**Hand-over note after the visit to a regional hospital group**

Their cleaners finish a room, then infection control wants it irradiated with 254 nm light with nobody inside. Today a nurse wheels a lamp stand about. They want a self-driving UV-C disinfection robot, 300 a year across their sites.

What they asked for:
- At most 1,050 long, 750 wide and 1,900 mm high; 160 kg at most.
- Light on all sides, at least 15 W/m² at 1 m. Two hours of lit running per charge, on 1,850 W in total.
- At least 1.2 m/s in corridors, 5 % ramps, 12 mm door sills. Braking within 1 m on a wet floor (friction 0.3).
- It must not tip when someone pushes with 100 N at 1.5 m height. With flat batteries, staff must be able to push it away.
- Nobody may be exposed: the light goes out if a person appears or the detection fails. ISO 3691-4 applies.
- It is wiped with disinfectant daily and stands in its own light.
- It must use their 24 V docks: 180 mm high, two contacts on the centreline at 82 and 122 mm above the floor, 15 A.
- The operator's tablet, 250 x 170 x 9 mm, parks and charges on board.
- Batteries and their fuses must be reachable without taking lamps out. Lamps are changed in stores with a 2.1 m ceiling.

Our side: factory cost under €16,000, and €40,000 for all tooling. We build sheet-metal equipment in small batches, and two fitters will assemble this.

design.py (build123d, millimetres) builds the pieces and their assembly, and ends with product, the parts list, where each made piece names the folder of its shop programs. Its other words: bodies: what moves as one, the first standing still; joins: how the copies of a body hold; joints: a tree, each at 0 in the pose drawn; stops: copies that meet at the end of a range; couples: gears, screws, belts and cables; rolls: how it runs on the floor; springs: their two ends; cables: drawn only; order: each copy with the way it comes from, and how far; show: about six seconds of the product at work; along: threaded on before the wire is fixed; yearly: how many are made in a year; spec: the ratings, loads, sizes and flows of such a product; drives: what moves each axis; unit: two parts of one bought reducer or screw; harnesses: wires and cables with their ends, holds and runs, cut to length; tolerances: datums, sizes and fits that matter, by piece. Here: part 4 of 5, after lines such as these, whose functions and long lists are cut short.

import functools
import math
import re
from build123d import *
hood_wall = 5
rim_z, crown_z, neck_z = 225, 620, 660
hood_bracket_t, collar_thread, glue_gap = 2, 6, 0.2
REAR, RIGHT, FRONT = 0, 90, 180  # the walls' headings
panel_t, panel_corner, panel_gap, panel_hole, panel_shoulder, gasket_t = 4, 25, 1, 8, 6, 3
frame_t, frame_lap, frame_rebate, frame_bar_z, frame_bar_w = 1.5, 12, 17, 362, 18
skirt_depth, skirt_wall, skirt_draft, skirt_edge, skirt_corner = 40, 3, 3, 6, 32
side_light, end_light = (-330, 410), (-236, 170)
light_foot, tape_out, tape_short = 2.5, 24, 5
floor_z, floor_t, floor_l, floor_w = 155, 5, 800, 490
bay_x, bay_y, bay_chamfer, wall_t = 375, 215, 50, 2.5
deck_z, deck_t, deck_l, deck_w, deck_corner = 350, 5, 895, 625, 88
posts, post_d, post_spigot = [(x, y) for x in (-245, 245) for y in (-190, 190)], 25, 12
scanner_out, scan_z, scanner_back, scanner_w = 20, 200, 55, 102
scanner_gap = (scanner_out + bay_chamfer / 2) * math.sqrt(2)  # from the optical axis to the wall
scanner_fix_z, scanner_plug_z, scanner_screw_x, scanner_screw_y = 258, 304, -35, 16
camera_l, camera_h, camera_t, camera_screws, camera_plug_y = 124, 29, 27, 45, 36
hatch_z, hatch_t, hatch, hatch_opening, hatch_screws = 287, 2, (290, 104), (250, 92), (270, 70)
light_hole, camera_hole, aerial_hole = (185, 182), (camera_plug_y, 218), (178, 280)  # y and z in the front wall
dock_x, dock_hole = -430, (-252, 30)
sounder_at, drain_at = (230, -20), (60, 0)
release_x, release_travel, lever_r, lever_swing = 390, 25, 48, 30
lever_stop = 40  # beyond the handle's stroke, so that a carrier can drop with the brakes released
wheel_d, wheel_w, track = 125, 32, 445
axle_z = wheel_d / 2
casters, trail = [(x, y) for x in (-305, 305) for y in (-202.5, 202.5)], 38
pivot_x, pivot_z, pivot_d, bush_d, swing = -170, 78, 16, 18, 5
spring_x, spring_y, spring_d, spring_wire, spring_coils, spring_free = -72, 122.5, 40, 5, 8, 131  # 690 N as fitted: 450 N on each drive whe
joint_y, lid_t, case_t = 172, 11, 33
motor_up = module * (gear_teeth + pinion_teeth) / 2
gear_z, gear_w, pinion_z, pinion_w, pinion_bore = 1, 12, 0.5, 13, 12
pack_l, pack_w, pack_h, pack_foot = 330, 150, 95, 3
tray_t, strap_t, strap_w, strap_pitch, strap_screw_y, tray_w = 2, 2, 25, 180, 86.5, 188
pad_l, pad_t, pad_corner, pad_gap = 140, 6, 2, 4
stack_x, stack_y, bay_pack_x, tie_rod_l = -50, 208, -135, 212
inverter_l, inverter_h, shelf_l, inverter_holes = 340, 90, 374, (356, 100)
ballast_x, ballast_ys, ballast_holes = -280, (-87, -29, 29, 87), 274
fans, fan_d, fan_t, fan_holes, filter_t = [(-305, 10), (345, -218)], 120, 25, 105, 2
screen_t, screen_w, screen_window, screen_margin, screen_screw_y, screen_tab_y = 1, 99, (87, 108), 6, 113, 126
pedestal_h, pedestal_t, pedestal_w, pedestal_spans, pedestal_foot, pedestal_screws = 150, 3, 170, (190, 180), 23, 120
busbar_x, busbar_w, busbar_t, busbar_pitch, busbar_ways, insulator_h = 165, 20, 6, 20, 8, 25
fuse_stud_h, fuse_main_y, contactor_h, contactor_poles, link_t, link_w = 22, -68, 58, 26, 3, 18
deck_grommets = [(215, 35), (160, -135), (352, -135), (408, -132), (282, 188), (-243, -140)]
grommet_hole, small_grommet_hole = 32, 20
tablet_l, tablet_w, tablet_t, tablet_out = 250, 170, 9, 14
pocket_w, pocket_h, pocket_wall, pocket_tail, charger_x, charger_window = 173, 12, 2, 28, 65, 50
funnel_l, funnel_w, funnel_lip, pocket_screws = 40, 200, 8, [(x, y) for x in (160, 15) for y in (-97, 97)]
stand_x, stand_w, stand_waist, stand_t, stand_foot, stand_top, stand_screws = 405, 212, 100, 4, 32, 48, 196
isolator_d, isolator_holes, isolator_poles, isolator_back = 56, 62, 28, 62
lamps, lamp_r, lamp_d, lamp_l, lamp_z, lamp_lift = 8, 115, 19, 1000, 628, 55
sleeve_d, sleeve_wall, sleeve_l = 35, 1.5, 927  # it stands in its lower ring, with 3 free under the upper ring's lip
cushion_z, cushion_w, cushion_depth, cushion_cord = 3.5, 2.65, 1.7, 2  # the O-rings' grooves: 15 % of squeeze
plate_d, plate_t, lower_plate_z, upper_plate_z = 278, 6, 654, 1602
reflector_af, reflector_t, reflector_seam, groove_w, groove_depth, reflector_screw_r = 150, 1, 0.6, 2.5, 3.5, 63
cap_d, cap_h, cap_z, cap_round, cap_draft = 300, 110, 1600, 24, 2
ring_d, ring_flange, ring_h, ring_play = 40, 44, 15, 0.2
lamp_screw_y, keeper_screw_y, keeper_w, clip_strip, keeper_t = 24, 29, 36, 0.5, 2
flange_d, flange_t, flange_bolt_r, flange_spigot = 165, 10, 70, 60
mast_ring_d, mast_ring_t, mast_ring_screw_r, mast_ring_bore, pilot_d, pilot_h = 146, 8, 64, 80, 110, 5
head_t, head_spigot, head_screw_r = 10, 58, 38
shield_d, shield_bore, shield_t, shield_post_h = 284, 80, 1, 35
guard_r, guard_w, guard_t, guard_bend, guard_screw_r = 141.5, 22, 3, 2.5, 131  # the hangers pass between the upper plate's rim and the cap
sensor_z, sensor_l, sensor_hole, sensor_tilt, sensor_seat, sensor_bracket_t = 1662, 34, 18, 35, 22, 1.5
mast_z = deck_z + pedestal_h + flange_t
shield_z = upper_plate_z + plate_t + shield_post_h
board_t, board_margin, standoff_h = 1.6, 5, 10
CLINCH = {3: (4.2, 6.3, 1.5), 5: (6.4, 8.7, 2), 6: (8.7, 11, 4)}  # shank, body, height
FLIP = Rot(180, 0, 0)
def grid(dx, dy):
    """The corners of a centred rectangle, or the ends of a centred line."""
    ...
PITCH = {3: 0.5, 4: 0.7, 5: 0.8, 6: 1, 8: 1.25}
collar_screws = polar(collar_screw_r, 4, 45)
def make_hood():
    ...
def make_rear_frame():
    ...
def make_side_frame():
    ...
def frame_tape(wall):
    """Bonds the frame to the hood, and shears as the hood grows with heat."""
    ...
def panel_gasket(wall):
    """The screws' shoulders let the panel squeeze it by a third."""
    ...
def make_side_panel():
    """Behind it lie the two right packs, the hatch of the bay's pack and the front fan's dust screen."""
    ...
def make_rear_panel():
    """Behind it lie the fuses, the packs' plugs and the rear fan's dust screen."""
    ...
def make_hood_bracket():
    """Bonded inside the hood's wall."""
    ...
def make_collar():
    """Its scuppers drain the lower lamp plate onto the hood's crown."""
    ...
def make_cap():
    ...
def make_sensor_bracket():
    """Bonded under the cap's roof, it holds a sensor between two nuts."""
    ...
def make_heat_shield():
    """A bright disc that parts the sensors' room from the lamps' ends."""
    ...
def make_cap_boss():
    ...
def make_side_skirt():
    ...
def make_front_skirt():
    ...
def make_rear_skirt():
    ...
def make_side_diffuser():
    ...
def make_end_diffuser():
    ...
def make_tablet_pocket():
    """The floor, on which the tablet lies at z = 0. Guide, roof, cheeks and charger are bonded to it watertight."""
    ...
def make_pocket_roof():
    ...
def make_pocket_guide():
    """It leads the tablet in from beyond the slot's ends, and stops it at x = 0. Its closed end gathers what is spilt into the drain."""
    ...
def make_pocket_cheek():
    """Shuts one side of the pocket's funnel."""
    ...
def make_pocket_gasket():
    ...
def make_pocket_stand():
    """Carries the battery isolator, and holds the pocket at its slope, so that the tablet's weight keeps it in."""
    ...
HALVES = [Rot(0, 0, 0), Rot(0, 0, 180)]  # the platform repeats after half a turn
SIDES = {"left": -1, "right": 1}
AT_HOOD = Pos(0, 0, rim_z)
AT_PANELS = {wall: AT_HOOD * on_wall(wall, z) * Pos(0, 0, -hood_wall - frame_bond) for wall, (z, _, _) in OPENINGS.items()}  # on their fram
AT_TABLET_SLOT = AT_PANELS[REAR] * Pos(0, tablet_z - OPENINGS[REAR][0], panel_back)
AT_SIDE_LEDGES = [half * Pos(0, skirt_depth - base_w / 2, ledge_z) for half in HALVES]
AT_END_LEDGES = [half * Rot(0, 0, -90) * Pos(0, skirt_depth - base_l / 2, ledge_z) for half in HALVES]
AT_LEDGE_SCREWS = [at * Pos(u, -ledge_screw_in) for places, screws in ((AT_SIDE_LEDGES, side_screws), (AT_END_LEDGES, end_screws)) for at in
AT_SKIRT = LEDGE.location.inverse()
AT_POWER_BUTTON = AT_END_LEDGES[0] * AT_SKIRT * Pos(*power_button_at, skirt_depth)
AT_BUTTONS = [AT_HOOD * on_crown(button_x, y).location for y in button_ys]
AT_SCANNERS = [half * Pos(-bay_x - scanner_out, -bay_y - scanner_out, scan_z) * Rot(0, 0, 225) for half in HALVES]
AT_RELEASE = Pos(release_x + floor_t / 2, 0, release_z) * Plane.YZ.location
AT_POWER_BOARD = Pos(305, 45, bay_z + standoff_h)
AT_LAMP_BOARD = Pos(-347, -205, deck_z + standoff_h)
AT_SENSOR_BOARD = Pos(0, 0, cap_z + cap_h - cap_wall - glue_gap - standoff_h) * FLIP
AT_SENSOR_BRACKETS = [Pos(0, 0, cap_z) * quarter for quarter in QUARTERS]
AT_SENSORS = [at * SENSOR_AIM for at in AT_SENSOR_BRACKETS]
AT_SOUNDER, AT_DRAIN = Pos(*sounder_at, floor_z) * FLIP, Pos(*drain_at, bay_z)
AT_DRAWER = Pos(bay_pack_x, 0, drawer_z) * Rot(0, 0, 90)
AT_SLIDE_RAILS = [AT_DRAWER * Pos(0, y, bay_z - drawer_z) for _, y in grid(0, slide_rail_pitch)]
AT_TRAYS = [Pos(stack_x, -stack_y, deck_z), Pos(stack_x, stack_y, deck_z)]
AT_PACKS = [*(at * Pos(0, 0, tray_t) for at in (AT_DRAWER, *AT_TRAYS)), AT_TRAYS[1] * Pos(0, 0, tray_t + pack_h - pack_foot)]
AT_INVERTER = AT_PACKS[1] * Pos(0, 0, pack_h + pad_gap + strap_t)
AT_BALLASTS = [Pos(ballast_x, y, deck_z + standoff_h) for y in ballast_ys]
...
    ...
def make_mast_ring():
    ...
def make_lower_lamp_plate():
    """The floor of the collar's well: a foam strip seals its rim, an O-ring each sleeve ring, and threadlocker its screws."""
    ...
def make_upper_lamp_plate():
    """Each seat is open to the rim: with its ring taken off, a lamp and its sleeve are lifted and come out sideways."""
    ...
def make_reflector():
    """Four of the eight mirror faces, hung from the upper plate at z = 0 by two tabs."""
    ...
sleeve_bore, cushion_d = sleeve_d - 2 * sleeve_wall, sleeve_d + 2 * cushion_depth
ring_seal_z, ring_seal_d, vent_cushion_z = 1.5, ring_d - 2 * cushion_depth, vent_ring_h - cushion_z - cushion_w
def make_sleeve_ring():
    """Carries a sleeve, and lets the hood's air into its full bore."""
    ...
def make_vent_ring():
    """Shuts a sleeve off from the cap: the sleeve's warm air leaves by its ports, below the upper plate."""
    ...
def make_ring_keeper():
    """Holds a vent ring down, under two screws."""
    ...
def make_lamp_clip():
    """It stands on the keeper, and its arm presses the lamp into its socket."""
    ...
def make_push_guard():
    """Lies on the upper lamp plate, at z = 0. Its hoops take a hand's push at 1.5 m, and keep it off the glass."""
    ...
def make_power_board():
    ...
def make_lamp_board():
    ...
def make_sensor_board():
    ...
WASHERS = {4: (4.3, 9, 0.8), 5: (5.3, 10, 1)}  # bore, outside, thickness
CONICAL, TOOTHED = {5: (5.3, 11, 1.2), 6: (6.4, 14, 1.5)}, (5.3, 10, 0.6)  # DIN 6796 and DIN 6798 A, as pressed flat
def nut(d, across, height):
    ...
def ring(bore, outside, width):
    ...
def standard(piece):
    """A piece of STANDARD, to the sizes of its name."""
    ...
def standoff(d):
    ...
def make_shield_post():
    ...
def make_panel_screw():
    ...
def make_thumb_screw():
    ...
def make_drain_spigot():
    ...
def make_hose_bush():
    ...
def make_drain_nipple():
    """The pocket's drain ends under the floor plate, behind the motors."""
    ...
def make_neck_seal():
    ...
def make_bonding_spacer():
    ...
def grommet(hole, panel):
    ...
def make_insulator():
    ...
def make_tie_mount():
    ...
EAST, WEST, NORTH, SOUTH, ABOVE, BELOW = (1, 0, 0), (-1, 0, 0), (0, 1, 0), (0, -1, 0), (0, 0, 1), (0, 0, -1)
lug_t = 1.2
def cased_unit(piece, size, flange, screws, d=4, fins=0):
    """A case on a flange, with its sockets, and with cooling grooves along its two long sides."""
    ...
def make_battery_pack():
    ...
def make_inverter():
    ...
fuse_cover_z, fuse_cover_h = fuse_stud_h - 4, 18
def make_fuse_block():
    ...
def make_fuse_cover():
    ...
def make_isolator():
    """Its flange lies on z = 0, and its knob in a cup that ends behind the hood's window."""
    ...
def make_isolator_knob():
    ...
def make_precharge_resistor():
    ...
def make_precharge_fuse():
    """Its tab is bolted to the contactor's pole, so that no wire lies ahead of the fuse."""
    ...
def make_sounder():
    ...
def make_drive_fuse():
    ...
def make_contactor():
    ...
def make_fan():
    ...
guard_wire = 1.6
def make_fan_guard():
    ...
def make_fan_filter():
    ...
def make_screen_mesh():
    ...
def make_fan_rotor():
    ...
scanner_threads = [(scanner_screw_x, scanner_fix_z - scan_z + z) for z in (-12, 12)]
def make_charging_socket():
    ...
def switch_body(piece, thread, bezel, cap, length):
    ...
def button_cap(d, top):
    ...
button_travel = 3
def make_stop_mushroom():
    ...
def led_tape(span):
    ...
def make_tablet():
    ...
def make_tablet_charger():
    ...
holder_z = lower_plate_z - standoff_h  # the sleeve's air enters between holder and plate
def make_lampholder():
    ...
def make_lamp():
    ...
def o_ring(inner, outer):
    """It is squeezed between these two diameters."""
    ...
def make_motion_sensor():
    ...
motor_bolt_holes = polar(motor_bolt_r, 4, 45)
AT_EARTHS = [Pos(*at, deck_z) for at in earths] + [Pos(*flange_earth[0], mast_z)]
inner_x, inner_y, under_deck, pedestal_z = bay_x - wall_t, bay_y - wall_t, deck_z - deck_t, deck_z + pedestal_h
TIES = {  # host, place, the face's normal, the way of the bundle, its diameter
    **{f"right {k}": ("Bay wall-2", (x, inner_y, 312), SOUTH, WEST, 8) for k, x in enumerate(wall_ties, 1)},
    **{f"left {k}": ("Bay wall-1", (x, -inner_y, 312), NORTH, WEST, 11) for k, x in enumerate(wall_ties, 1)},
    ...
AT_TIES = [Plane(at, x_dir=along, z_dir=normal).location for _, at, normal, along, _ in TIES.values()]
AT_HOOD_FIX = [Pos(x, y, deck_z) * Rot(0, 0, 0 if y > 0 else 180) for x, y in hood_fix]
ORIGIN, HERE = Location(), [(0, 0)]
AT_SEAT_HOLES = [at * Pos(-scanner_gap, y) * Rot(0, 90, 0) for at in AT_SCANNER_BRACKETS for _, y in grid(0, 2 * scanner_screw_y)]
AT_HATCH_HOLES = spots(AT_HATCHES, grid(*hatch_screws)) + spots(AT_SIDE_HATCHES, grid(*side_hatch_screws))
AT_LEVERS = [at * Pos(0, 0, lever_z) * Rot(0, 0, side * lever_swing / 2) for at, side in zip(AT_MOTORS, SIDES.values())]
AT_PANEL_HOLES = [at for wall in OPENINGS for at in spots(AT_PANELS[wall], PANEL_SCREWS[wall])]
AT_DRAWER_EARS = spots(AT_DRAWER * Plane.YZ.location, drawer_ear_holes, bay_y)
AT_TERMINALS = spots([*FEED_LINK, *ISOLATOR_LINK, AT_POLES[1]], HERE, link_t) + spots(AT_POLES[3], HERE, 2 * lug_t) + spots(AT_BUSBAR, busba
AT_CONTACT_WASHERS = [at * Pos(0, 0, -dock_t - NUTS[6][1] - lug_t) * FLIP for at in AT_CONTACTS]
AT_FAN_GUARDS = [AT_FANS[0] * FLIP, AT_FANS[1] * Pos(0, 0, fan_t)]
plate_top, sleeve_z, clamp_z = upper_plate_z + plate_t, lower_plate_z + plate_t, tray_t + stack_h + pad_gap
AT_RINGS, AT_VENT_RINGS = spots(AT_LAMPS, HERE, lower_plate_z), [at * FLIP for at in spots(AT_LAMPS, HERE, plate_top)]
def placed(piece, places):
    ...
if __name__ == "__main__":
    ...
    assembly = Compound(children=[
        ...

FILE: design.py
        *placed(make_bonding_spacer(), AT_BOARD_SCREWS[8:]),  # Bonding spacer
        AT_POWER_BOARD * make_power_board(),  # Power board-1
        AT_LAMP_BOARD * make_lamp_board(),  # Lamp board-1
        AT_SENSOR_BOARD * make_sensor_board(),  # Sensor board-1
        *placed(standard("Board screw"), spots(AT_BOARD_SCREWS, HERE, board_t)),  # Board screw
        *placed(grommet(small_grommet_hole, wall_t), [half * Pos(-bay_x, *at) * Rot(0, 90, 0) for half, at in zip(HALVES + HALVES[:1] * 2, (light_hole, light_hole, camera_hole, aerial_hole))]),  # Wall grommet
        Pos(*dock_hole, floor_z) * grommet(grommet_hole, floor_t),  # Floor grommet-1
        AT_SOUNDER * make_sounder(),  # Sounder-1
        AT_SOUNDER * Pos(0, 0, -floor_t) * FLIP * nut(22, 26, 4),  # Sounder nut-1
        AT_DRAIN * make_drain_nipple(),  # Drain nipple-1
        Pos(*drain_at, deck_z) * make_hose_bush(),  # Hose bush-1
        *placed(grommet(grommet_hole, wall_t), [at * Pos(-scanner_gap, 0, scanner_plug_z - scan_z) * Rot(0, -90, 0) for at in AT_SCANNERS]),  # Scanner grommet

        *placed(standoff(4), spots(AT_LEDGE_SCREWS, HERE, -skirt_wall)),  # Skirt standoff
        *placed(make_side_skirt(), [at * AT_SKIRT for at in AT_SIDE_LEDGES]),  # Side skirt
        AT_END_LEDGES[0] * AT_SKIRT * make_front_skirt(),  # Front skirt-1
        AT_END_LEDGES[1] * AT_SKIRT * make_rear_skirt(),  # Rear skirt-1

        *placed(led_tape(side_light), AT_SIDE_LEDGES),  # Side LED tape
        *placed(led_tape(end_light), AT_END_LEDGES),  # End LED tape
        *placed(make_side_diffuser(), AT_SIDE_LEDGES),  # Side diffuser
        *placed(make_end_diffuser(), AT_END_LEDGES),  # End diffuser
        *placed(standard("Ledge washer"), spots(AT_LEDGE_SCREWS, HERE, light_foot)),  # Ledge washer
        *placed(standard("Ledge screw"), spots(AT_LEDGE_SCREWS, HERE, light_foot + WASHERS[4][2])),  # Ledge screw
        AT_POWER_BUTTON * switch_body("Power switch", 16, (19, 1.5), 12, 24),  # Power switch-1
        AT_POWER_BUTTON * button_cap(12, 3),  # Power button-1
        AT_POWER_BUTTON * Pos(0, 0, -skirt_wall) * FLIP * nut(16, 19, 3),  # Power switch nut-1

        Pos(0, 0, deck_z - deck_t) * make_deck(),  # Deck-1
        Pos(0, 0, deck_z) * make_deck_seal(),  # Deck seal-1
        *placed(standard("Deck screw"), spots(ORIGIN, posts, deck_z)),  # Deck screw
        *placed(grommet(grommet_hole, deck_t), spots(ORIGIN, deck_grommets, deck_z - deck_t)),  # Deck grommet
        *placed(standard("Deck nut"), [at * FLIP for at in spots(ORIGIN, deck_nuts, under_deck)]),  # Deck nut
        *placed(standard("Pedestal nut"), [at * FLIP for at in spots(ORIGIN, pedestal_holes[0] + pedestal_holes[1], under_deck)]),  # Pedestal nut
        AT_DOCK * make_dock_block(),  # Dock block-1
        *placed(standard("Dock screw"), spots(AT_DOCK, dock_screws, floor_t)),  # Dock screw
        *placed(make_dock_contact(), AT_CONTACTS),  # Dock contact
        *placed(standard("Contact nut"), [at * FLIP for at in spots(AT_CONTACTS, HERE, -dock_t)] + spots(AT_CONTACT_WASHERS, HERE, CONICAL[6][2])),  # Contact nut
        AT_SOCKET_BRACKET * make_socket_bracket(),  # Socket bracket-1
        *placed(standard("Bracket screw"), spots(AT_SOCKET_BRACKET, socket_bracket_screws, deck_t) + spots(ORIGIN, camera_bracket_screws, deck_z)),  # Bracket screw
        AT_SOCKET * make_charging_socket(),  # Charging socket-1
        *placed(standard("Socket screw"), spots(AT_SOCKET, socket_screws, 2)),  # Socket screw
        *placed(make_battery_tray(), AT_TRAYS),  # Battery tray
        *placed(make_drawer_rail(), AT_SLIDE_RAILS),  # Drawer rail
        *placed(standard("Rail screw"), [at * FLIP for at in spots(AT_SLIDE_RAILS, slide_rail_holes, -floor_t)]),  # Rail screw
        AT_DRAWER * make_pack_drawer(),  # Pack drawer-1
        *placed(standard("Drawer nut"), [at * FLIP for at in spots(AT_DRAWER, strap_holes) + spots(AT_DRAWER_EARS, HERE, -tray_t)]),  # Drawer nut
        *placed(standard("Drawer screw"), spots(AT_PACKS[0], strap_holes, strap_t) + spots(AT_DRAWER_EARS, HERE, hatch_t)),  # Drawer screw
        *placed(make_battery_pack(), AT_PACKS),  # Battery pack
        *placed(make_pack_pad(), spots([AT_PACKS[0], AT_PACKS[1], AT_PACKS[3]], grid(strap_pitch, 0), pack_h + pad_gap - pad_t)),  # Pack pad
        *placed(make_battery_strap(), spots(AT_PACKS[0], grid(strap_pitch, 0))),  # Battery strap
        AT_PACKS[1] * make_inverter_shelf(),  # Inverter shelf-1
        *placed(standard("Strap screw"), spots(AT_PACKS[1], strap_holes, strap_t) + spots(ORIGIN, stand_holes, deck_z + stand_t)),  # Strap screw
        *placed(standard("Tie rod"), spots(AT_TRAYS[1], strap_holes, tie_rod_l - deck_t - CLINCH[5][2])),  # Tie rod
        *placed(make_battery_clamp(), spots(AT_TRAYS[1], grid(strap_pitch, 0), clamp_z)),  # Battery clamp
        *placed(standard("Tie rod nut"), spots(AT_TRAYS[1], strap_holes, clamp_z + strap_t)),  # Tie rod nut
        *placed(standard("Clinch nut"), [at * FLIP for at in spots(AT_INVERTER, grid(*inverter_holes), -strap_t)] + spots(AT_HOOD_FIX, HERE, hood_bracket_t)),  # Clinch nut
        AT_INVERTER * make_inverter(),  # Inverter-1
        *placed(standard("Inverter screw"), spots(AT_INVERTER, grid(*inverter_holes), ear_t)),  # Inverter screw
        *placed(ring(*TOOTHED), AT_EARTHS),  # Toothed washer
        *placed(ring(*CONICAL[5]), spots(AT_EARTHS, HERE, TOOTHED[2] + lug_t)),  # Earth washer
        *placed(standard("Earth screw"), spots(AT_EARTHS, HERE, TOOTHED[2] + lug_t + CONICAL[5][2])),  # Earth screw
        *placed(cased_unit("Ballast", (260, 50, 110), (286, 40), grid(ballast_holes, 0), fins=5), AT_BALLASTS),  # Ballast
        *placed(standoff(4), spots(AT_BALLASTS, grid(ballast_holes, 0))),  # Ballast standoff
        *placed(make_fan(), AT_FANS),  # Fan
        *placed(make_fan_rotor(), AT_FANS),  # Fan rotor
        *placed(make_fan_guard(), AT_FAN_GUARDS),  # Fan guard
        *placed(standard("Fan screw"), spots(AT_FAN_GUARDS, grid(fan_holes, fan_holes), guard_wire)),  # Fan screw
        AT_FAN_GUARDS[1] * Pos(0, 0, guard_wire) * make_fan_filter(),  # Fan filter-1
        AT_SCREEN * make_screen_slide(),  # Screen slide-1
        AT_SCREEN * Pos(0, 0, screen_t) * make_screen_mesh(),  # Screen mesh-1
        AT_SCREEN * Pos(0, screen_screw_y, screen_t) * make_thumb_screw(),  # Thumb screw-1
        AT_FUSE_BLOCK * make_fuse_block(),  # Fuse block-1
        AT_FUSE_BLOCK * Pos(0, 0, fuse_cover_z) * make_fuse_cover(),  # Fuse cover-1
        *placed(standard("Cover screw"), spots(AT_FUSE_BLOCK, fuse_cover_screws, fuse_cover_z + fuse_cover_h)),  # Cover screw
        AT_ISOLATOR * make_isolator(),  # Isolator-1
        AT_ISOLATOR * make_isolator_knob(),  # Isolator knob-1
        *placed(standard("Isolator screw"), spots(AT_ISOLATOR, grid(isolator_holes, isolator_holes), ear_t)),  # Isolator screw
        AT_PRECHARGE * make_precharge_resistor(),  # Precharge resistor-1
        AT_DRIVE_FUSE * make_drive_fuse(),  # Drive fuse-1
        *placed(make_contactor(), AT_CONTACTORS),  # Contactor
        AT_COMBINER * cased_unit("Charge combiner", (60, 80, 30), (40, 104), combiner_holes, fins=2),  # Charge combiner-1
        *placed(make_insulator(), spots(AT_BUSBAR, busbar_feet, -insulator_h)),  # Insulator
        AT_BUSBAR * make_busbar(),  # Busbar-1
        toward(*FEED_LINK) * make_feed_link(),  # Feed link-1
        toward(*ISOLATOR_LINK) * make_isolator_link(),  # Isolator link-1
        toward(*CONTACTOR_LINK) * make_contactor_link(),  # Contactor link-1
        *placed(standard("Insulator screw"), [at * FLIP for at in spots(AT_BUSBAR, busbar_feet, -insulator_h - deck_t)] + spots(AT_BUSBAR, busbar_feet, busbar_t)),  # Insulator screw
        *placed(ring(*CONICAL[6]), AT_TERMINALS + spots(AT_PRECHARGE_FUSE, HERE, lug_t)),  # Terminal washer
        *placed(ring(*CONICAL[6]), AT_CONTACT_WASHERS),  # Contact washer
        *placed(standard("Terminal screw"), spots(AT_TERMINALS, HERE, CONICAL[6][2])),  # Terminal screw
        AT_PRECHARGE_FUSE * make_precharge_fuse(),  # Precharge fuse-1
        AT_PRECHARGE_FUSE * Pos(0, 0, lug_t + CONICAL[6][2]) * standard("Precharge screw"),  # Precharge screw-1
        Pos(0, 0, deck_z) * make_pocket_stand(),  # Pocket stand-1
        AT_POCKET * make_tablet_pocket(),  # Tablet pocket-1
        AT_POCKET * make_pocket_guide(),  # Pocket guide-1
        AT_POCKET * make_pocket_roof(),  # Pocket roof-1
        *placed(make_pocket_cheek(), spots(AT_POCKET, grid(0, stand_w + pocket_wall))),  # Pocket cheek
        AT_SPIGOT * make_drain_spigot(),  # Drain spigot-1
        *placed(standard("Pocket screw"), spots(AT_POCKET, pocket_screws, pocket_h + pocket_wall)),  # Pocket screw
        *placed(standard("Pocket nut"), [at * FLIP for at in spots(AT_POCKET, pocket_screws[2:], -pocket_wall)]),  # Pocket nut
        AT_TABLET_CHARGER * make_tablet_charger(),  # Tablet charger-1
        AT_POCKET * make_tablet(),  # Tablet-1
        *placed(make_tie_mount(), AT_TIES),  # Tie mount

        AT_HOOD * make_hood(),  # Hood-1
        *placed(make_hood_bracket(), AT_HOOD_FIX),  # Hood bracket
        *placed(standard("Hood washer"), [at * FLIP for at in spots(AT_HOOD_FIX, HERE, -deck_t)]),  # Hood washer
        *placed(standard("Hood screw"), [at * FLIP for at in spots(AT_HOOD_FIX, HERE, -deck_t - WASHERS[5][2])]),  # Hood screw
        AT_PANELS[REAR] * make_rear_frame(),  # Rear frame-1
        AT_PANELS[RIGHT] * make_side_frame(),  # Side frame-1
        *placed(standard("Frame nut"), [at * FLIP for at in spots(AT_PANEL_HOLES, HERE, -frame_t)]),  # Frame nut
        AT_PANELS[REAR] * frame_tape(REAR),  # Rear frame tape-1
        AT_PANELS[RIGHT] * frame_tape(RIGHT),  # Side frame tape-1
        AT_PANELS[REAR] * panel_gasket(REAR),  # Rear gasket-1
        AT_PANELS[RIGHT] * panel_gasket(RIGHT),  # Side gasket-1
        AT_PANELS[REAR] * make_rear_panel(),  # Rear panel-1
        AT_PANELS[RIGHT] * make_side_panel(),  # Side panel-1
        AT_TABLET_SLOT * make_pocket_gasket(),  # Pocket gasket-1
        *placed(make_panel_screw(), spots(AT_PANEL_HOLES, HERE, panel_shoulder)),  # Panel screw
        Pos(0, 0, neck_z) * make_collar(),  # Collar-1
        *placed(standard("Collar screw"), [at * FLIP for at in spots(ORIGIN, collar_screws, neck_z - hood_wall)]),  # Collar screw
        AT_BUTTONS[0] * switch_body("Stop switch", 22, (32, 11), 16, 35),  # Stop switch-1
        AT_BUTTONS[0] * make_stop_mushroom(),  # Stop mushroom-1
        *placed(switch_body("Button body", 22, (28, 5), 18, 30), AT_BUTTONS[1:]),  # Button body
        AT_BUTTONS[1] * button_cap(18, 8),  # Start button-1
        AT_BUTTONS[2] * button_cap(18, 8),  # Arming button-1
        *placed(nut(22, 26, 4), [at * FLIP for at in spots(AT_BUTTONS, HERE, -hood_wall - 0.1)]),  # Button nut

        Pos(0, 0, deck_z) * make_inner_pedestal(),  # Inner pedestal-1
        Pos(0, 0, deck_z) * make_outer_pedestal(),  # Outer pedestal-1
        *placed(standard("Pedestal screw"), spots(ORIGIN, pedestal_holes[0] + pedestal_holes[1], deck_z + pedestal_t)),  # Pedestal screw
        Pos(0, 0, mast_z - flange_t) * make_mast_flange(),  # Mast flange-1
        Pos(0, 0, mast_z) * make_mast_foot(),  # Mast foot-1
        Pos(0, 0, lower_plate_z + pilot_h) * make_mast(),  # Mast-1
        Pos(0, 0, lower_plate_z - mast_ring_t) * make_mast_ring(),  # Mast ring-1
        Pos(0, 0, upper_plate_z - head_t) * make_mast_head(),  # Mast head-1
        *placed(standard("Mast bolt"), spots(ORIGIN, flange_bolts, mast_z)),  # Mast bolt
        *placed(standard("Mast nut"), [at * FLIP for at in spots(ORIGIN, flange_bolts, mast_z - flange_t - 2 * pedestal_t)]),  # Mast nut
        *placed(standard("Plate dowel"), spots(ORIGIN, ring_dowel, lower_plate_z - 8) + spots(ORIGIN, head_dowel, upper_plate_z - 8)),  # Plate dowel
        Pos(0, 0, lower_plate_z) * make_lower_lamp_plate(),  # Lower lamp plate-1
        *placed(standard("Lower plate screw"), spots(ORIGIN, ring_screws, lower_plate_z + plate_t)),  # Lower plate screw
        Pos(0, 0, lower_plate_z) * make_neck_seal(),  # Neck seal-1
        *placed(standoff(3), [at * FLIP for at in spots(AT_LAMPS, grid(0, 2 * lamp_screw_y), holder_z)]),  # Lampholder standoff
        *placed(make_lampholder(), spots(AT_LAMPS, HERE, holder_z)),  # Lampholder
        *placed(standard("Lampholder screw"), [at * FLIP for at in spots(AT_LAMPS, grid(0, 2 * lamp_screw_y), holder_z - 4)]),  # Lampholder screw
        *placed(make_reflector(), spots(HALVES, HERE, upper_plate_z)),  # Reflector
        *placed(standard("Reflector nut"), [at * FLIP for at in spots(ORIGIN, reflector_screws, upper_plate_z - reflector_t)]),  # Reflector nut
        Pos(0, 0, upper_plate_z) * make_upper_lamp_plate(),  # Upper lamp plate-1
        *placed(standard("Upper plate screw"), spots(ORIGIN, head_screws, plate_top)),  # Upper plate screw
        *placed(standard("Reflector screw"), spots(ORIGIN, reflector_screws, plate_top)),  # Reflector screw
        *placed(make_sleeve_ring(), AT_RINGS),  # Sleeve ring
        *placed(o_ring(ring_seal_d, ring_d), spots(AT_RINGS, HERE, ring_seal_z + cushion_w / 2)),  # Ring seal
        *placed(make_vent_ring(), AT_VENT_RINGS),  # Vent ring
        *placed(ring(sleeve_bore, sleeve_d, sleeve_l), spots(AT_LAMPS, HERE, sleeve_z)),  # Quartz sleeve
        *placed(o_ring(sleeve_d, cushion_d), spots(AT_RINGS, HERE, plate_t + cushion_z + cushion_w / 2) + spots(AT_VENT_RINGS, HERE, vent_cushion_z + cushion_w / 2)),  # Sleeve cushion
        *placed(make_lamp(), spots(AT_LAMPS, HERE, lamp_z)),  # Lamp
        *placed(make_ring_keeper(), spots(AT_LAMPS, HERE, plate_top)),  # Ring keeper
        *placed(make_lamp_clip(), spots(AT_LAMPS, HERE, plate_top + keeper_t)),  # Lamp clip
        *placed(standard("Clip screw"), spots(AT_LAMPS, [(0, keeper_screw_y)], plate_top + keeper_t + clip_strip) + spots(AT_LAMPS, [(0, -keeper_screw_y)], plate_top + keeper_t)),  # Clip screw
        Pos(0, 0, plate_top) * make_push_guard(),  # Push guard-1
        *placed(standard("Guard screw"), spots(ORIGIN, guard_screws, plate_top + guard_t)),  # Guard screw
        *placed(make_motion_sensor(), AT_SENSORS),  # Motion sensor
        *placed(make_sensor_bracket(), AT_SENSOR_BRACKETS),  # Sensor bracket
        *placed(nut(12, 15, 3), [at * way * Pos(0, 0, sensor_bracket_t / 2) for at in spots(AT_SENSORS, HERE, -sensor_seat) for way in (Rot(), FLIP)]),  # Sensor nut
        Pos(0, 0, cap_z) * make_cap(),  # Cap-1
        *placed(make_cap_boss(), spots(ORIGIN, boss_places, shield_z + shield_t)),  # Cap boss
        Pos(0, 0, shield_z) * make_heat_shield(),  # Heat shield-1
        *placed(make_shield_post(), spots(ORIGIN, boss_places, plate_top)),  # Shield post
        *placed(standard("Cap screw"), [at * FLIP for at in spots(ORIGIN, boss_places, upper_plate_z)]),  # Cap screw
    ])


# ---------------------------------------------------------------- product

STEEL, SHEET, BAR = "mild steel S235", "aluminium 5052-H32", "aluminium 6061-T6"
MADE = {
    "Hood": ("ASA", "white paint"), "Cap": ("ASA", "white paint"), "Cap boss": (BAR, "aluminium"), "Collar": (BAR, "white paint"), "Hood bracket": (SHEET, "aluminium"),
    "Side skirt": ("ASA", "white plastic"), "Front skirt": ("ASA", "white plastic"), "Rear skirt": ("ASA", "white plastic"),
    "Side diffuser": ("acrylic", "#35dcf5 plastic"), "End diffuser": ("acrylic", "#35dcf5 plastic"),
    "Tablet pocket": (SHEET, "aluminium"), "Pocket guide": ("ASA", "black plastic"), "Camera bracket": (STEEL, "zinc steel"), "Release lug": (STEEL, "black paint"), "Side hatch": (SHEET, "black paint"),
    "Floor plate": (STEEL, "black paint"), "Bay wall": (STEEL, "black paint"), "Deck post": (STEEL, "black paint"), "Pivot lug": (STEEL, "black paint"),
    "Scanner bracket": (STEEL, "zinc steel"), "Socket bracket": (STEEL, "zinc steel"), "Stop bracket": (STEEL, "zinc steel"), "Pocket stand": (STEEL, "black paint"),
    "Left carrier": ("structural steel S355", "zinc steel"), "Right carrier": ("structural steel S355", "zinc steel"),
    "Skirt stay": (STEEL, "black paint"), "Bay hatch": (SHEET, "aluminium"), "Cross shaft": ("stainless steel 303", "stainless steel"),
    "Spring seat": (BAR, "aluminium"), "Spring": ("spring steel", "zinc steel"),
    "Gear case": (BAR, "aluminium"), "Gear lid": (BAR, "aluminium"), "Wheel shaft": ("alloy steel 42CrMo4", "blackened steel"),
    "Wheel gear": ("case-hardening steel 16MnCr5", "steel"), "Pinion": ("case-hardening steel 16MnCr5", "steel"),
    "Deck": (SHEET, "aluminium"), "Dock block": ("acetal (POM)", "black plastic"), "Dock contact": ("copper", "nickel"),
    "Battery tray": (SHEET, "aluminium"), "Battery strap": (STEEL, "zinc steel"), "Battery clamp": (STEEL, "zinc steel"), "Inverter shelf": (STEEL, "zinc steel"),
    "Pack pad": ("foam", "black rubber"), "Busbar": ("copper", "tin"), "Feed link": ("copper", "tin"), "Contactor link": ("copper", "tin"),
    "Inner pedestal": (SHEET, "aluminium"), "Outer pedestal": (SHEET, "aluminium"), "Isolator link": ("copper", "tin"), "Mast foot": (BAR, "aluminium"), "Ring keeper": (SHEET, "aluminium"),
    "Mast": (BAR, "aluminium"), "Mast flange": (BAR, "aluminium"), "Mast ring": (BAR, "aluminium"), "Mast head": (BAR, "aluminium"),
    "Lower lamp plate": (BAR, "aluminium"), "Upper lamp plate": (BAR, "aluminium"), "Reflector": ("aluminium 1050-H14", "polished aluminium"),
    "Sleeve ring": ("PTFE", "white plastic"), "Lamp clip": ("stainless spring steel 301", "stainless steel"),
    "Power board": ("FR4", "green"), "Lamp board": ("FR4", "green"), "Sensor board": ("FR4", "green"),
    "Rear panel": ("ASA", "white paint"), "Side panel": ("ASA", "white paint"), "Rear frame": (SHEET, "aluminium"), "Side frame": (SHEET, "aluminium"),
    "Pack drawer": (SHEET, "aluminium"), "Drawer rail": ("acetal (POM)", "black plastic"), "Screen slide": (SHEET, "aluminium"), "Pocket roof": (SHEET, "aluminium"), "Pocket cheek": (SHEET, "aluminium"),
    "Vent ring": ("PTFE", "white plastic"), "Heat shield": ("aluminium 1050-H14", "polished aluminium"), "Sensor bracket": (SHEET, "aluminium"), "Push guard": (SHEET, "aluminium"),
}


def tapped(d, z0, z1, at=HERE, pitch=None, male=False):
    return [{"male": male, "d": d, "pitch": pitch or PITCH[d], "from": [x, y, z0], "to": [x, y, z1]} for x, y in at]


def bought(name, material, finish, grams, threads=()):
    return {"bought": name, "material": material, "finish": finish, "grams": grams, "threads": list(threads)}


# The brake gives 150 N at the tread: less than its grip on a dry floor, and four times what a slope of 5 % needs.
GEARMOTOR = f"brushless motor 24 V 250 W 3600 rpm with planetary gearbox 7:1, spring brake 0.6 Nm with monitored hand release of {lever_stop} degrees, and encoder 1024 lines"
CASTER = "swivel castor 125 x 32, double ball race, plate 105 x 80, 100 kg"
DRIVE_WHEEL = "drive wheel 125 x 32, polyurethane tread, keyed bore 16"
SCANNER = "safety laser scanner 270 degrees, 24 V 6 W"
FAN = "axial fan 120 x 25, 24 V 5 W"
STOP = "emergency stop switch 22 mm, two NC contacts, 24 V 1 A"
BUTTON = "push button switch 22 mm, 24 V 1 A"
POWER = "push button switch 16 mm, 24 V 1 A"
ISOLATOR = "recessed rotary battery isolator switch, two poles, 48 V 200 A and 10 A"
RELEASE = "ratchet pull control with T-handle, M16 bush, 25 mm stroke"
BOUGHT = {
    "Caster plate": bought(CASTER, "steel", "zinc steel", 380), "Caster fork": bought(CASTER, "steel", "dark grey paint", 420),
    "Caster wheel": bought(CASTER, "PA6", "dark grey plastic", 270), "Caster tyre": bought(CASTER, "TPU", "black rubber", 150),
    "Drive wheel": bought(DRIVE_WHEEL, "cast iron", "dark grey paint", 820), "Drive tyre": bought(DRIVE_WHEEL, "TPU", "black rubber", 150),
    "Reducer": bought(GEARMOTOR, "steel", "steel", 560, tapped(5, 0, -9, motor_bolt_holes)),
    "Reducer output": bought(GEARMOTOR, "steel", "steel", 220, tapped(5, pinion_z + pinion_w - 0.5, pinion_z + pinion_w - 11)),
    "Motor stator": bought(GEARMOTOR, "steel", "black paint", 1100), "Motor rotor": bought(GEARMOTOR, "steel", "steel", 400),
    "Motor brake": bought(GEARMOTOR, "steel", "zinc steel", 420), "Motor encoder": bought(GEARMOTOR, "PA6", "black plastic", 50),
    "Brake lever": bought(GEARMOTOR, "steel", "zinc steel", 14), "Panel nut": bought("panel nut M16 x 1", "brass", "nickel", 3, tapped(16, 0, 3, pitch=1)),
    "Release guide": bought(RELEASE, "steel", "zinc steel", 65, tapped(16, 0, -40, pitch=1, male=True)), "Release handle": bought(RELEASE, "steel", "black paint", 70),
    "Outer bearing cup": {"bought": "BEARING 6004"}, "Outer bearing core": {"bought": "BEARING 6004"},
    "Inner bearing cup": {"bought": "BEARING 6001"}, "Inner bearing core": {"bought": "BEARING 6001"},
    "Lip seal": bought("radial shaft seal 20 x 35 x 5", "rubber NBR", "black rubber", 7),
    "Gear key": bought("parallel key DIN 6885 B 6 x 6 x 10", "steel", "steel", 3), "Wheel key": bought("parallel key DIN 6885 A 5 x 5 x 20", "steel", "steel", 4),
    # Shims of other thicknesses set the shaft's end float.
    "Shim": bought("shim washer 12 x 17 x 1", "steel", "steel", 1),
    "Pinion washer": bought("washer ISO 7093 5.3 x 15", "steel", "zinc steel", 1.5), "Wheel washer": bought("washer ISO 7094 6.6 x 22", "steel", "zinc steel", 5),
    "Pivot bush": bought("flanged polymer bush 16 x 18 x 6", "acetal (POM)", "dark grey plastic", 1),
    "Buffer": bought("polyurethane buffer 25 x 40, 90 Shore A, with M6 stud", "TPU", "black rubber", 28, tapped(6, 0, -5, male=True)),
    "Scanner body": bought(SCANNER, "aluminium", "yellow paint", 1000, [
        {"male": False, "d": 5, "pitch": PITCH[5], "from": [x, side * scanner_w / 2, z], "to": [x, side * (scanner_w / 2 - 9), z]} for side in SIDES.values() for x, z in scanner_threads]),
    "Scanner optics": bought(SCANNER, "PC", "black plastic", 200),
    "Depth camera": bought("stereo depth camera, 95 mm base, 90 x 65 degrees, USB, 5 V 3 W", "aluminium", "black paint", 135, tapped(3, 0, 5, grid(camera_screws, 0))),
    "Computer": bought("fanless embedded computer with CAN and two RS-422 ports, 24 V 35 W (9 to 36 V)", "aluminium", "dark grey paint", 750),
    "Router": bought("industrial Wi-Fi router, 24 V 5 W (9 to 36 V)", "aluminium", "blue paint", 250),
    "Antenna": bought("dual-band Wi-Fi rod antenna, M16 stud with SMA socket", "ABS", "black plastic", 45, tapped(16, 0, -14, pitch=1, male=True)),
    "Motor controller": bought("two-channel brushless motor controller, 24 V, 2 x 15 A, 2 x 30 A peak, with logic supply, two-channel STO, separately fed brake outputs and encoder outputs", "aluminium", "black paint", 1100),
    "Safety controller": bought("modular safety controller for DIN rail, 24 V 3 W, eight safe outputs, test pulses, speed monitor, scanner link and CAN", "PC", "yellow plastic", 600),
    "DIN rail": bought("DIN rail 35 x 7.5 x 90", "steel", "zinc steel", 30),
    "Board standoff": bought("hexagon standoff M3 x 10, male-female", "brass", "nickel", 2, tapped(3, 0, -8) + tapped(3, -standoff_h, -standoff_h - 5, male=True)),
    "Skirt standoff": bought("hexagon standoff M4 x 10, male-female", "steel", "zinc steel", 3, tapped(4, 0, -8) + tapped(4, -standoff_h, -standoff_h - 5, male=True)),
    "Wall grommet": bought("grommet for a 20 mm hole", "rubber EPDM", "black rubber", 2), "Deck grommet": bought("grommet for a 32 mm hole", "rubber EPDM", "black rubber", 5),
    "Scanner grommet": bought("grommet for a 32 mm hole in thin sheet", "rubber EPDM", "black rubber", 4),
    "Floor grommet": bought("grommet for a 32 mm hole", "rubber EPDM", "black rubber", 5),
    "Ballast standoff": bought("hexagon standoff M4 x 10, male-female", "steel", "zinc steel", 3, tapped(4, 0, -8) + tapped(4, -standoff_h, -standoff_h - 5, male=True)),
    "Bonding spacer": bought("bonding spacer M3 x 10 on an 18 mm base", "stainless steel", "stainless steel", 3, tapped(3, 0, -8)),
    "Deck seal": bought("self-adhesive EPDM foam strip 10 x 8, 2.9 m", "foam", "black rubber", 32),
    "Tie mount": bought("self-adhesive cable tie mount 19 x 19", "PA6", "black plastic", 1),
    "Side LED tape": bought("self-adhesive RGB LED tape 730 mm, 24 V 7 W", "PVC", "white plastic", 30),
    "End LED tape": bought("self-adhesive RGB LED tape 396 mm, 24 V 4 W", "PVC", "white plastic", 16),
    "Power switch": bought(POWER, "stainless steel", "stainless steel", 12, tapped(16, 0, -24, pitch=1, male=True)), "Power button": bought(POWER, "PC", "blue plastic", 2),
    "Power switch nut": bought("panel nut M16 x 1", "brass", "nickel", 3, tapped(16, 0, 3, pitch=1)),
    "Stop switch": bought(STOP, "PA6", "yellow plastic", 35, tapped(22, 0, -35, pitch=1, male=True)), "Stop mushroom": bought(STOP, "PA6", "red plastic", 15),
    "Button body": bought(BUTTON, "PA6", "black plastic", 20, tapped(22, 0, -30, pitch=1, male=True)),
    "Start button": bought(BUTTON, "PC", "green plastic", 4), "Arming button": bought(BUTTON, "PC", "white plastic", 4),
    "Button nut": bought("panel nut M22 x 1", "brass", "nickel", 6, tapped(22, 0, 4, pitch=1)),
    "Charging socket": bought("twist-lock panel socket, D size, 24 V 20 A, with pilot contacts", "PA6", "black plastic", 20),
    "Battery pack": bought("lithium NMC battery pack 24 V 40 Ah with protection board (BMS), thermistor and a 40 A fuse behind its socket", "ABS", "dark grey plastic", 8000),
    "Inverter": bought("sine inverter 24 V to 230 V, 2000 VA, with its own fan and an enable input", "aluminium", "blue paint", 5500),
    "Ballast": bought("dimmable electronic preheat ballast 230 V for two amalgam lamps, set to 75 % output", "aluminium", "aluminium", 1700),
    "Fan": bought(FAN, "PBT", "black plastic", 130), "Fan rotor": bought(FAN, "PBT", "black plastic", 60),
    "Fan guard": bought("wire finger guard 120, holes on a 105 square", "steel", "chrome", 30),
    "Fan filter": bought("dust screen 120, stainless mesh in a frame of flexible ferrite magnet", "ferrite magnet", "black plastic", 20),
    "Screen mesh": bought("woven dust mesh 0.5, cut to 96 x 118", "stainless steel", "stainless steel", 6),
    "Thumb screw": bought("knurled thumb screw DIN 464 M4 x 8", "steel", "zinc steel", 8, tapped(4, 0, -8, male=True)),
    "Panel screw": bought("slotted shoulder screw DIN 923 M5 x 6", "stainless steel", "stainless steel", 4, tapped(5, -panel_shoulder, -panel_shoulder - 7, male=True)),
    "Rear gasket": bought("self-adhesive EPDM foam tape 15 x 3, 1.2 m", "foam", "black rubber", 8), "Side gasket": bought("self-adhesive EPDM foam tape 15 x 3, 1.2 m", "foam", "black rubber", 8),
    **{f"{name} frame tape": bought("double-sided acrylic foam bonding tape 10 x 1, 1.3 m", "foam", "black rubber", 10) for name in ("Rear", "Side")},
    "Pocket gasket": bought("self-adhesive EPDM foam strip 11 x 6, 0.5 m", "foam", "black rubber", 4),
    "Neck seal": bought("self-adhesive closed-cell silicone foam strip 6 x 4, 0.9 m", "foam", "dark grey rubber", 6),
    "Drain nipple": bought("hose nipple M8 for a hose of 8 mm bore", "brass", "nickel", 11, tapped(8, 0, -8, male=True)),
    "Drain spigot": bought("bond-in hose tail for a hose of 8 mm bore", "ABS", "black plastic", 1), "Hose bush": bought("push-in rubber bush for a 20 mm hole", "rubber EPDM", "black rubber", 3),
    "Sounder": bought("panel buzzer 22 mm, 24 V 0.7 W, 95 dB, sealed front", "ABS", "black plastic", 22, tapped(22, 0, -35, pitch=1, male=True)),
    "Sounder nut": bought("panel nut M22 x 1", "brass", "nickel", 6, tapped(22, 0, 4, pitch=1)),
    "Terminal washer": bought("conical spring washer DIN 6796 6.4 x 14", "spring steel", "zinc steel", 1.4), "Contact washer": bought("conical spring washer DIN 6796 6.4 x 14", "spring steel", "zinc steel", 1.4),
    "Earth washer": bought("conical spring washer DIN 6796 5.3 x 11", "spring steel", "zinc steel", 0.7),
    "Toothed washer": bought("serrated lock washer DIN 6798 A 5.3 x 10", "spring steel", "zinc steel", 0.3),
    "Precharge fuse": bought("stud-mounted fuse holder, M6 tab, with lead and slow ceramic fuse 6.3 x 32, 125 V 1 A", "PA6", "black plastic", 16),
    "Fuse cover": bought("terminal cover for a six-way block", "PC", "clear", 28),
    "Isolator": bought(ISOLATOR, "PA6", "black plastic", 260, [{"male": False, "d": 6, "pitch": PITCH[6], "from": [x, y, z], "to": [x, y - 10, z]} for x, y, z in isolator_terminals]),
    "Isolator knob": bought(ISOLATOR, "PA6", "red plastic", 20),
    "Precharge resistor": bought("aluminium-housed resistor 10 ohm, type HS50, with leads", "aluminium", "aluminium", 35),
    "Fuse block": bought("fuse block 32 V: 4 x 40 A packs, 20 A charger, 7.5 A electronics, 125 A main", "PA6", "black plastic", 520, tapped(6, fuse_stud_h, fuse_stud_h - 10, [(0, fuse_main_y)]) + tapped(4, fuse_cover_z, fuse_cover_z - 9, fuse_cover_screws)),
    "Drive fuse": bought("fuse holder, M6 studs, with MIDI fuse 32 V 30 A", "PA6", "black plastic", 60),
    "Contactor": bought("sealed DC contactor 150 A with mirror contact, coil 24 V 2 W", "PA6", "black plastic", 380, tapped(6, contactor_h, contactor_h - 10, grid(0, contactor_poles))),
    "Charge combiner": bought("two-input ideal diode module 30 V 20 A", "aluminium", "aluminium", 180),
    "Insulator": bought("busbar insulator 25 mm, M6", "bakelite", "red plastic", 30, tapped(6, 0, 9) + tapped(6, insulator_h, insulator_h - 9)),

    "Tablet": bought("10 inch tablet", "aluminium", "light grey plastic", 520), "Tablet charger": bought("inductive charging pad, 24 V 10 W", "ABS", "black plastic", 35),
    "Lampholder": bought("ceramic lampholder G10q with PTFE leads", "ceramic", "white plastic", 35),
    "Lamp": bought("UV-C amalgam lamp 19 x 1000, 180 W, ozone-free, base G10q", "glass", "#e8ffff plastic", 170),
    "Quartz sleeve": bought(f"fused quartz tube {sleeve_d} x {sleeve_wall} x {sleeve_l}", "glass", "clear", 322),
    "Sleeve cushion": bought("O-ring 35 x 2, FKM", "rubber FKM", "black rubber", 0.7), "Ring seal": bought("O-ring 36 x 2, FKM", "rubber FKM", "black rubber", 0.7),
    "Lampholder standoff": bought("hexagon standoff M3 x 10, male-female", "brass", "nickel", 2, tapped(3, 0, -8) + tapped(3, -standoff_h, -standoff_h - 5, male=True)),
    "Shield post": bought("hexagon standoff M5 x 35, male-female", "stainless steel", "stainless steel", 15, tapped(5, 0, 12) + tapped(5, shield_post_h, shield_post_h + 10, male=True)),
    "Motion sensor": bought("infrared person sensor, 110 degrees, M12 barrel, 24 V 0.2 W, two contacts closed only while it is sound and sees nobody", "stainless steel", "white plastic", 15, tapped(12, 0, -sensor_l, pitch=1, male=True)),
    "Sensor nut": bought("panel nut M12 x 1", "brass", "nickel", 2, tapped(12, 0, 3, pitch=1)),
}


def each(piece, last, first=1):
    return [f"{piece}-{k}" for k in range(first, last + 1)]


def share(piece, k, count):
    """The copies of a piece that belong to the k-th of several like groups."""
    return each(piece, k * count, (k - 1) * count + 1)


def joined(copies, to, how):
    return [[copy, other, how] for copy, other in zip(copies, to if isinstance(to, list) else [to] * len(copies))]


def put(copies, way=None, travel=30):
    step = {"put": copies if isinstance(copies, list) else [copies]}
    return step | {"from": list(way), "travel": travel} if way else step


def one_by_one(copies, way, travel=30):
    return [put(copy, way, travel) for copy in copies]


def from_the_side(piece, places, rise, reach):
    """Each copy comes in toward the tower's axis, and then straight into its hole."""
    return [{"put": [f"{piece}-{k}"], "path": [(0, 0, rise), Vector(at).normalized() * reach]} for k, at in enumerate(places, 1)]


def group(name, steps, way, travel):
    return [{"group": name, "steps": steps}, put("@" + name, way, travel)]


def tie_mounts(*hosts):
    return [put(f"Tie mount-{k}", normal, 8) for k, (host, _, normal, _, _) in enumerate(TIES.values(), 1) if host in hosts]


DRIVES = [(k, name, side, f"{name.title()} carrier-1") for k, (name, side) in enumerate(SIDES.items(), 1)]
GEARMOTOR_PARTS = ("Reducer", "Reducer output", "Motor stator", "Motor rotor", "Motor brake", "Motor encoder")
CORNERS = list(enumerate(("front left", "front right", "rear left", "rear right"), 1))
PUSHES = [("stop", "Stop mushroom-1", AT_BUTTONS[0]), ("start", "Start button-1", AT_BUTTONS[1]), ("arming", "Arming button-1", AT_BUTTONS[2]), ("power", "Power button-1", AT_POWER_BUTTON)]

bodies, joints = {"chassis": [], "tablet": ["Tablet-1"], "isolator": ["Isolator knob-1"], "brake release": ["Release handle-1"]}, []
for k, name, side, carrier in DRIVES:
    fixed = ("Gear case", "Gear lid", "Outer bearing cup", "Inner bearing cup", "Lip seal", "Reducer", "Motor stator", "Motor brake", "Motor encoder", "Spring seat", "Seat screw")
    turning = ("Wheel shaft", "Wheel gear", "Gear key", "Wheel key", "Shim", "Outer bearing core", "Inner bearing core", "Drive wheel", "Drive tyre", "Wheel washer", "Wheel screw")
    small = [copy for piece, count in (("Pivot bush", 2), ("Case dowel", 2), ("Lid screw", 2), ("Carrier bolt", 4), ("Motor screw", 4)) for copy in share(piece, k, count)]
    bodies[f"{name} carrier"] = [carrier, *(f"{piece}-{k}" for piece in fixed), *small]
    bodies[f"{name} wheel"] = [f"{piece}-{k}" for piece in turning]
    bodies[f"{name} pinion"] = [f"{piece}-{k}" for piece in ("Reducer output", "Pinion", "Pinion washer", "Pinion screw")]
    bodies[f"{name} rotor"] = [f"Motor rotor-{k}"]
    bodies[f"{name} brake lever"] = [f"Brake lever-{k}"]
    joints += [
        {"name": f"{name} carrier", "type": "hinge", "on": "chassis", "moves": f"{name} carrier", "at": [pivot_x, side * spring_y, pivot_z], "axis": SOUTH, "range": [-swing, swing]},
        {"name": f"{name} wheel", "type": "hinge", "on": f"{name} carrier", "moves": f"{name} wheel", "at": [0, side * track / 2, axle_z], "axis": SOUTH},
        {"name": f"{name} pinion", "type": "hinge", "on": f"{name} carrier", "moves": f"{name} pinion", "at": [0, side * joint_y, axle_z + motor_up], "axis": SOUTH},
        {"name": f"{name} rotor", "type": "hinge", "on": f"{name} carrier", "moves": f"{name} rotor", "at": [0, side * joint_y / 2, axle_z + motor_up], "axis": SOUTH},
        {"name": f"{name} brake lever", "type": "hinge", "on": f"{name} carrier", "moves": f"{name} brake lever", "at": AT_LEVERS[k - 1].position, "axis": SOUTH, "range": [0, lever_stop]},
    ]
for (k, name), (x, y) in zip(CORNERS, casters):
    bodies[f"{name} swivel"] = [f"Caster fork-{k}"]
    bodies[f"{name} caster"] = [f"Caster wheel-{k}", f"Caster tyre-{k}"]
    joints += [
        {"name": f"{name} swivel", "type": "hinge", "on": "chassis", "moves": f"{name} swivel", "at": [x, y, floor_z - 10], "axis": ABOVE},
        {"name": f"{name} caster", "type": "hinge", "on": f"{name} swivel", "moves": f"{name} caster", "at": [x + trail, y, axle_z], "axis": SOUTH},
    ]
for k, at in enumerate(AT_FANS, 1):
    bodies[f"fan {k}"] = [f"Fan rotor-{k}"]
    joints.append({"name": f"fan {k}", "type": "hinge", "on": "chassis", "moves": f"fan {k}", "at": at.position + Vector(0, 0, fan_t / 2), "axis": ABOVE})
for name, copy, at in PUSHES:  # each has its own return spring; the stop button latches and is pulled to release
    bodies[f"{name} button"] = [copy]
    joints.append({"name": f"{name} button", "type": "slide", "on": "chassis", "moves": f"{name} button", "at": at.position, "axis": -Plane(at).z_dir, "range": [0, button_travel]})
joints.append({"name": "tablet", "type": "slide", "on": "chassis", "moves": "tablet", "at": AT_POCKET.position, "axis": Plane(AT_POCKET).x_dir, "range": [0, tablet_l], "loose": True})
joints += [
    {"name": "isolator", "type": "hinge", "on": "chassis", "moves": "isolator", "at": AT_ISOLATOR.position, "axis": EAST, "range": [0, 90], "holds_by": ["Isolator-1", "Isolator knob-1"]},
    {"name": "brake release", "type": "slide", "on": "chassis", "moves": "brake release", "at": AT_RELEASE.position, "axis": EAST, "range": [0, release_travel], "holds_by": ["Release guide-1", "Release handle-1"]},
]

FRAMES, FRAME_TAPES = ["Rear frame-1", "Side frame-1"], ["Rear frame tape-1", "Side frame tape-1"]
joins = [
    *joined(each("Bay wall", 2) + each("Deck post", 4) + each("Pivot lug", 4) + each("Skirt stay", 8) + ["Release lug-1"], "Floor plate-1", "weld"), ["Bay wall-1", "Bay wall-2", "weld"],  # MIG, stitched
    *joined(["Mast flange-1", "Mast ring-1"], "Mast foot-1", "weld"), *joined(["Mast ring-1", "Mast head-1"], "Mast-1", "weld"),  # TIG, in a jig that clocks them by their dowel and bolt holes
    *joined(each("Deck nut", len(deck_nuts)) + each("Pedestal nut", 8), "Deck-1", "press"),  # self-clinching
    *joined(each("Wall nut", 20), sorted(each("Bay wall", 2) * 2) + sorted(each("Bay wall", 2) * 4) * 2, "press"),
    *joined(each("Shaft clip", 2), "Cross shaft-1", "snap"),
    *joined(each("Wall grommet", 2) + each("Scanner grommet", 2), each("Bay wall", 2) * 2, "snap"), *joined(each("Deck grommet", len(deck_grommets)), "Deck-1", "snap"),
    ["Safety controller-1", "DIN rail-1", "snap"], *joined(each("Wall grommet", 4, 3), "Bay wall-1", "snap"), ["Floor grommet-1", "Floor plate-1", "snap"], ["Hose bush-1", "Deck-1", "press"],
    ["Tablet charger-1", "Tablet pocket-1", "glue"], ["Deck seal-1", "Deck-1", "glue"], ["Neck seal-1", "Lower lamp plate-1", "glue"], ["Pocket gasket-1", "Rear panel-1", "glue"],
    *joined(FRAME_TAPES, FRAMES, "glue"), *joined(FRAME_TAPES, "Hood-1", "glue"),
    *joined(["Rear gasket-1", "Side gasket-1"], FRAMES, "glue"), *joined(each("Frame nut", 16), sorted(FRAMES * 8), "press"),
    *joined(["Tablet pocket-1", "Pocket roof-1", "Drain spigot-1", *each("Pocket cheek", 2)], "Pocket guide-1", "glue"),
    *joined(each("Drawer nut", 6), "Pack drawer-1", "press"), ["Screen mesh-1", "Screen slide-1", "glue"], ["Fan filter-1", "Fan guard-2", "magnet"],
    *joined(each("Side LED tape", 2) + each("End LED tape", 2), each("Side skirt", 2) + ["Front skirt-1", "Rear skirt-1"], "glue"),
    *joined(each("Pack pad", 6), each("Battery strap", 2) + ["Inverter shelf-1"] * 2 + each("Battery clamp", 2), "glue"),
    *joined(each("Clinch nut", 8), ["Inverter shelf-1"] * 4 + each("Hood bracket", 4), "press"), *joined(each("Hood bracket", 4), "Hood-1", "glue"),
    *joined(each("Plate dowel", 2), ["Mast ring-1", "Mast head-1"], "press"), *joined(each("Reflector nut", 4), sorted(each("Reflector", 2) * 2), "press"),
    *joined(each("Sleeve cushion", 2 * lamps), each("Quartz sleeve", lamps) * 2, "press"),  # the O-rings grip the glass all round
    *joined(each("Ring seal", lamps) + share("Sleeve cushion", 2, lamps), each("Sleeve ring", lamps) + each("Vent ring", lamps), "press"),
    *joined(each("Cap boss", 4) + each("Bonding spacer", 4) + each("Sensor bracket", 4), "Cap-1", "glue"),
    *joined(each("Tie mount", len(TIES)), [tie[0] for tie in TIES.values()], "glue"),
]
for k, name, side, carrier in DRIVES:
    pressed = (("Wheel gear", "Wheel shaft"), ("Outer bearing core", "Wheel shaft"), ("Inner bearing core", "Wheel shaft"), ("Lip seal", "Gear case"))
    joins += [[f"{a}-{k}", f"{b}-{k}", "press"] for a, b in pressed]
    joins += joined(share("Case dowel", k, 2), f"Gear case-{k}", "press") + joined(share("Pivot bush", k, 2), carrier, "press")


def drive_steps(k, name, side, carrier):
    """One drive is built on the bench, greased and shut with flange sealant; both bearings are pressed on by their inner rings.

    It is pinned by the cross shaft while it hangs 22 degrees down, where its spring is slack, and is then drawn up by the nut of an M6 jacking stud
    in the floor plate until the stop bracket is on; the same stud lets it down."""
    outside, inside = (0, side, 0), (0, -side, 0)
    own = lambda *pieces: [f"{piece}-{k}" for piece in pieces]
    shaft = [
        put(own("Wheel shaft")), put(own("Gear key"), (-side, 0, 0)), *one_by_one(own("Wheel gear", "Shim"), inside),
        put(own("Inner bearing cup", "Inner bearing core"), inside), put(own("Outer bearing cup", "Outer bearing core"), outside, 60),
    ]
    lid = [
        put(own("Gear lid")), put(own(*GEARMOTOR_PARTS), inside), put(share("Motor screw", k, 4), outside),
        *one_by_one(own("Pinion", "Pinion washer", "Pinion screw"), outside),
    ]
    arm = [put(carrier), put(f"Pivot bush-{2 * k - 1}", inside), put(f"Pivot bush-{2 * k}", outside), *one_by_one(own("Spring seat", "Seat screw"), ABOVE, 100)]
    return group(f"{name} drive", [
        put(own("Gear case")), put(share("Case dowel", k, 2), inside),
        *group(f"{name} shaft", shaft, inside, 70), *group(f"{name} lid", lid, inside, 30), put(share("Lid screw", k, 2), inside),
        put(own("Lip seal"), outside, 40), put(own("Wheel key"), (-side, 0, 0)), put(own("Drive wheel", "Drive tyre"), outside, 40), *one_by_one(own("Wheel washer", "Wheel screw"), outside),
        *group(f"{name} arm", arm, inside, 170), put(share("Carrier bolt", k, 4), inside, 180), put(own("Brake lever"), inside), put(own("Spring"), ABOVE, 100),
    ], BELOW, 140)


def padded(name, holder, pads, *more):
    return group(name, [put(holder), put(pads, BELOW, 110), *more], ABOVE, 210)


def scanner_steps(k, at):
    ahead, across = Plane(at).x_dir, Plane(at).y_dir
    return [
        put(f"Scanner grommet-{k}", ahead), put(f"Scanner bracket-{k}", ahead), put(share("Wall screw", k, 2), ahead), put([f"Scanner body-{k}", f"Scanner optics-{k}"], ahead, 120),
        put(share("Scanner screw", 2 * k - 1, 2), -across, 12), put(share("Scanner screw", 2 * k, 2), across, 12),
    ]


def frame_steps(k, name, at):
    """A frame comes up inside the hood, and is pressed to its wall."""
    out = Plane(at).z_dir
    return [
        {"group": f"{name} frame", "steps": [put(f"{name} frame-1"), put(share("Frame nut", k, 8), -out), put(f"{name} frame tape-1", out)]},
        {"put": [f"@{name} frame"], "path": [out * -60, (0, 0, -400)]}, put(f"{name} gasket-1", out),
    ]


def sensor_steps(k, at):
    """A sensor is set in its bracket on the bench; its lens is then led into the cap's hole."""
    aim = Plane(at).z_dir
    return [
        {"group": f"sensor {k}", "steps": [put(f"Motion sensor-{k}"), put(f"Sensor nut-{2 * k - 1}", aim), put(f"Sensor bracket-{k}", -aim), put(f"Sensor nut-{2 * k}", -aim, 15)]},
        {"put": [f"@sensor {k}"], "path": [Vector(aim.X, aim.Y) * -20, (0, 0, -120)]},
    ]


PANELS = list(zip((1, 2), ("Rear", "Side"), AT_PANELS.values()))
bay_screws = len(AT_BAY_SCREWS) + len(rail_holes)
order = [
    # the chassis and its running gear
    put("Floor plate-1"), put(each("Deck post", 4), ABOVE), put(each("Pivot lug", 4) + each("Skirt stay", 8) + ["Release lug-1"], BELOW), *one_by_one(each("Bay wall", 2), ABOVE, 200),
    put(each("Floor stud", 18), ABOVE),  # screwed tight through the floor plate, so that their nuts go on from below alone
    *(put(f"Wall nut-{k}", -Plane(at).z_dir, 6) for k, at in enumerate(AT_SEAT_HOLES + AT_HATCH_HOLES, 1)),  # pressed in before the walls are bent
    put(each("Drawer rail", 2), ABOVE, 200), put(each("Rail screw", 4), BELOW),
    put(each("Spring seat", 4, 3) + each("Buffer", 2), BELOW), put(each("Seat screw", 4, 3), BELOW),
    *(step for drive in DRIVES for step in drive_steps(*drive)),
    put("Cross shaft-1", SOUTH, 360), put(each("Shaft clip", 2), BELOW),
    *group("stop", [put("Stop bracket-1"), put(each("Buffer", 4, 3), ABOVE)], BELOW, 120), put(each("Floor nut", 18, 17), BELOW),
    *(put([f"Caster {part}-{k}" for part in ("plate", "fork", "wheel", "tyre")], BELOW, 60) for k, _ in CORNERS), *one_by_one(each("Floor nut", 16), BELOW, 15),
    put(["Release guide-1", "Release handle-1"], EAST, 90), put("Panel nut-1", WEST, 75),
    # the platform's electrics
    put(["Wall grommet-1", *each("Wall grommet", 4, 3)], WEST), put("Wall grommet-2", EAST), put(["Floor grommet-1", "Drain nipple-1"], ABOVE), put("Sounder-1", BELOW, 40), put("Sounder nut-1", ABOVE, 40),
    *group("dock", [put("Dock block-1"), put(each("Dock contact", 2), WEST, 40), put(each("Contact nut", 2), EAST), put(each("Contact washer", 2), EAST), put(each("Contact nut", 4, 3), EAST)], BELOW, 100), put(each("Dock screw", 2), ABOVE),
    *(step for k, at in enumerate(AT_SCANNERS, 1) for step in scanner_steps(k, at)),
    *tie_mounts("Floor plate-1", "Bay wall-1", "Bay wall-2"),
    put(["Computer-1", "Router-1", "Motor controller-1", "DIN rail-1"], ABOVE, 200), put(each("Unit screw", bay_screws), ABOVE), put("Safety controller-1", ABOVE, 200),
    put(each("Board standoff", 4), ABOVE), put("Power board-1", ABOVE, 200), put(each("Board screw", 4), ABOVE),
    # skirts and light strips
    put(each("Skirt standoff", 10), ABOVE), put("Side skirt-1", SOUTH, 60), put("Side skirt-2", NORTH, 60), put("Rear skirt-1", EAST, 60),
    *group("front skirt", [put("Front skirt-1"), put(["Power switch-1", "Power button-1"], Plane(AT_POWER_BUTTON).z_dir), put("Power switch nut-1", -Plane(AT_POWER_BUTTON).z_dir, 50)], WEST, 60),
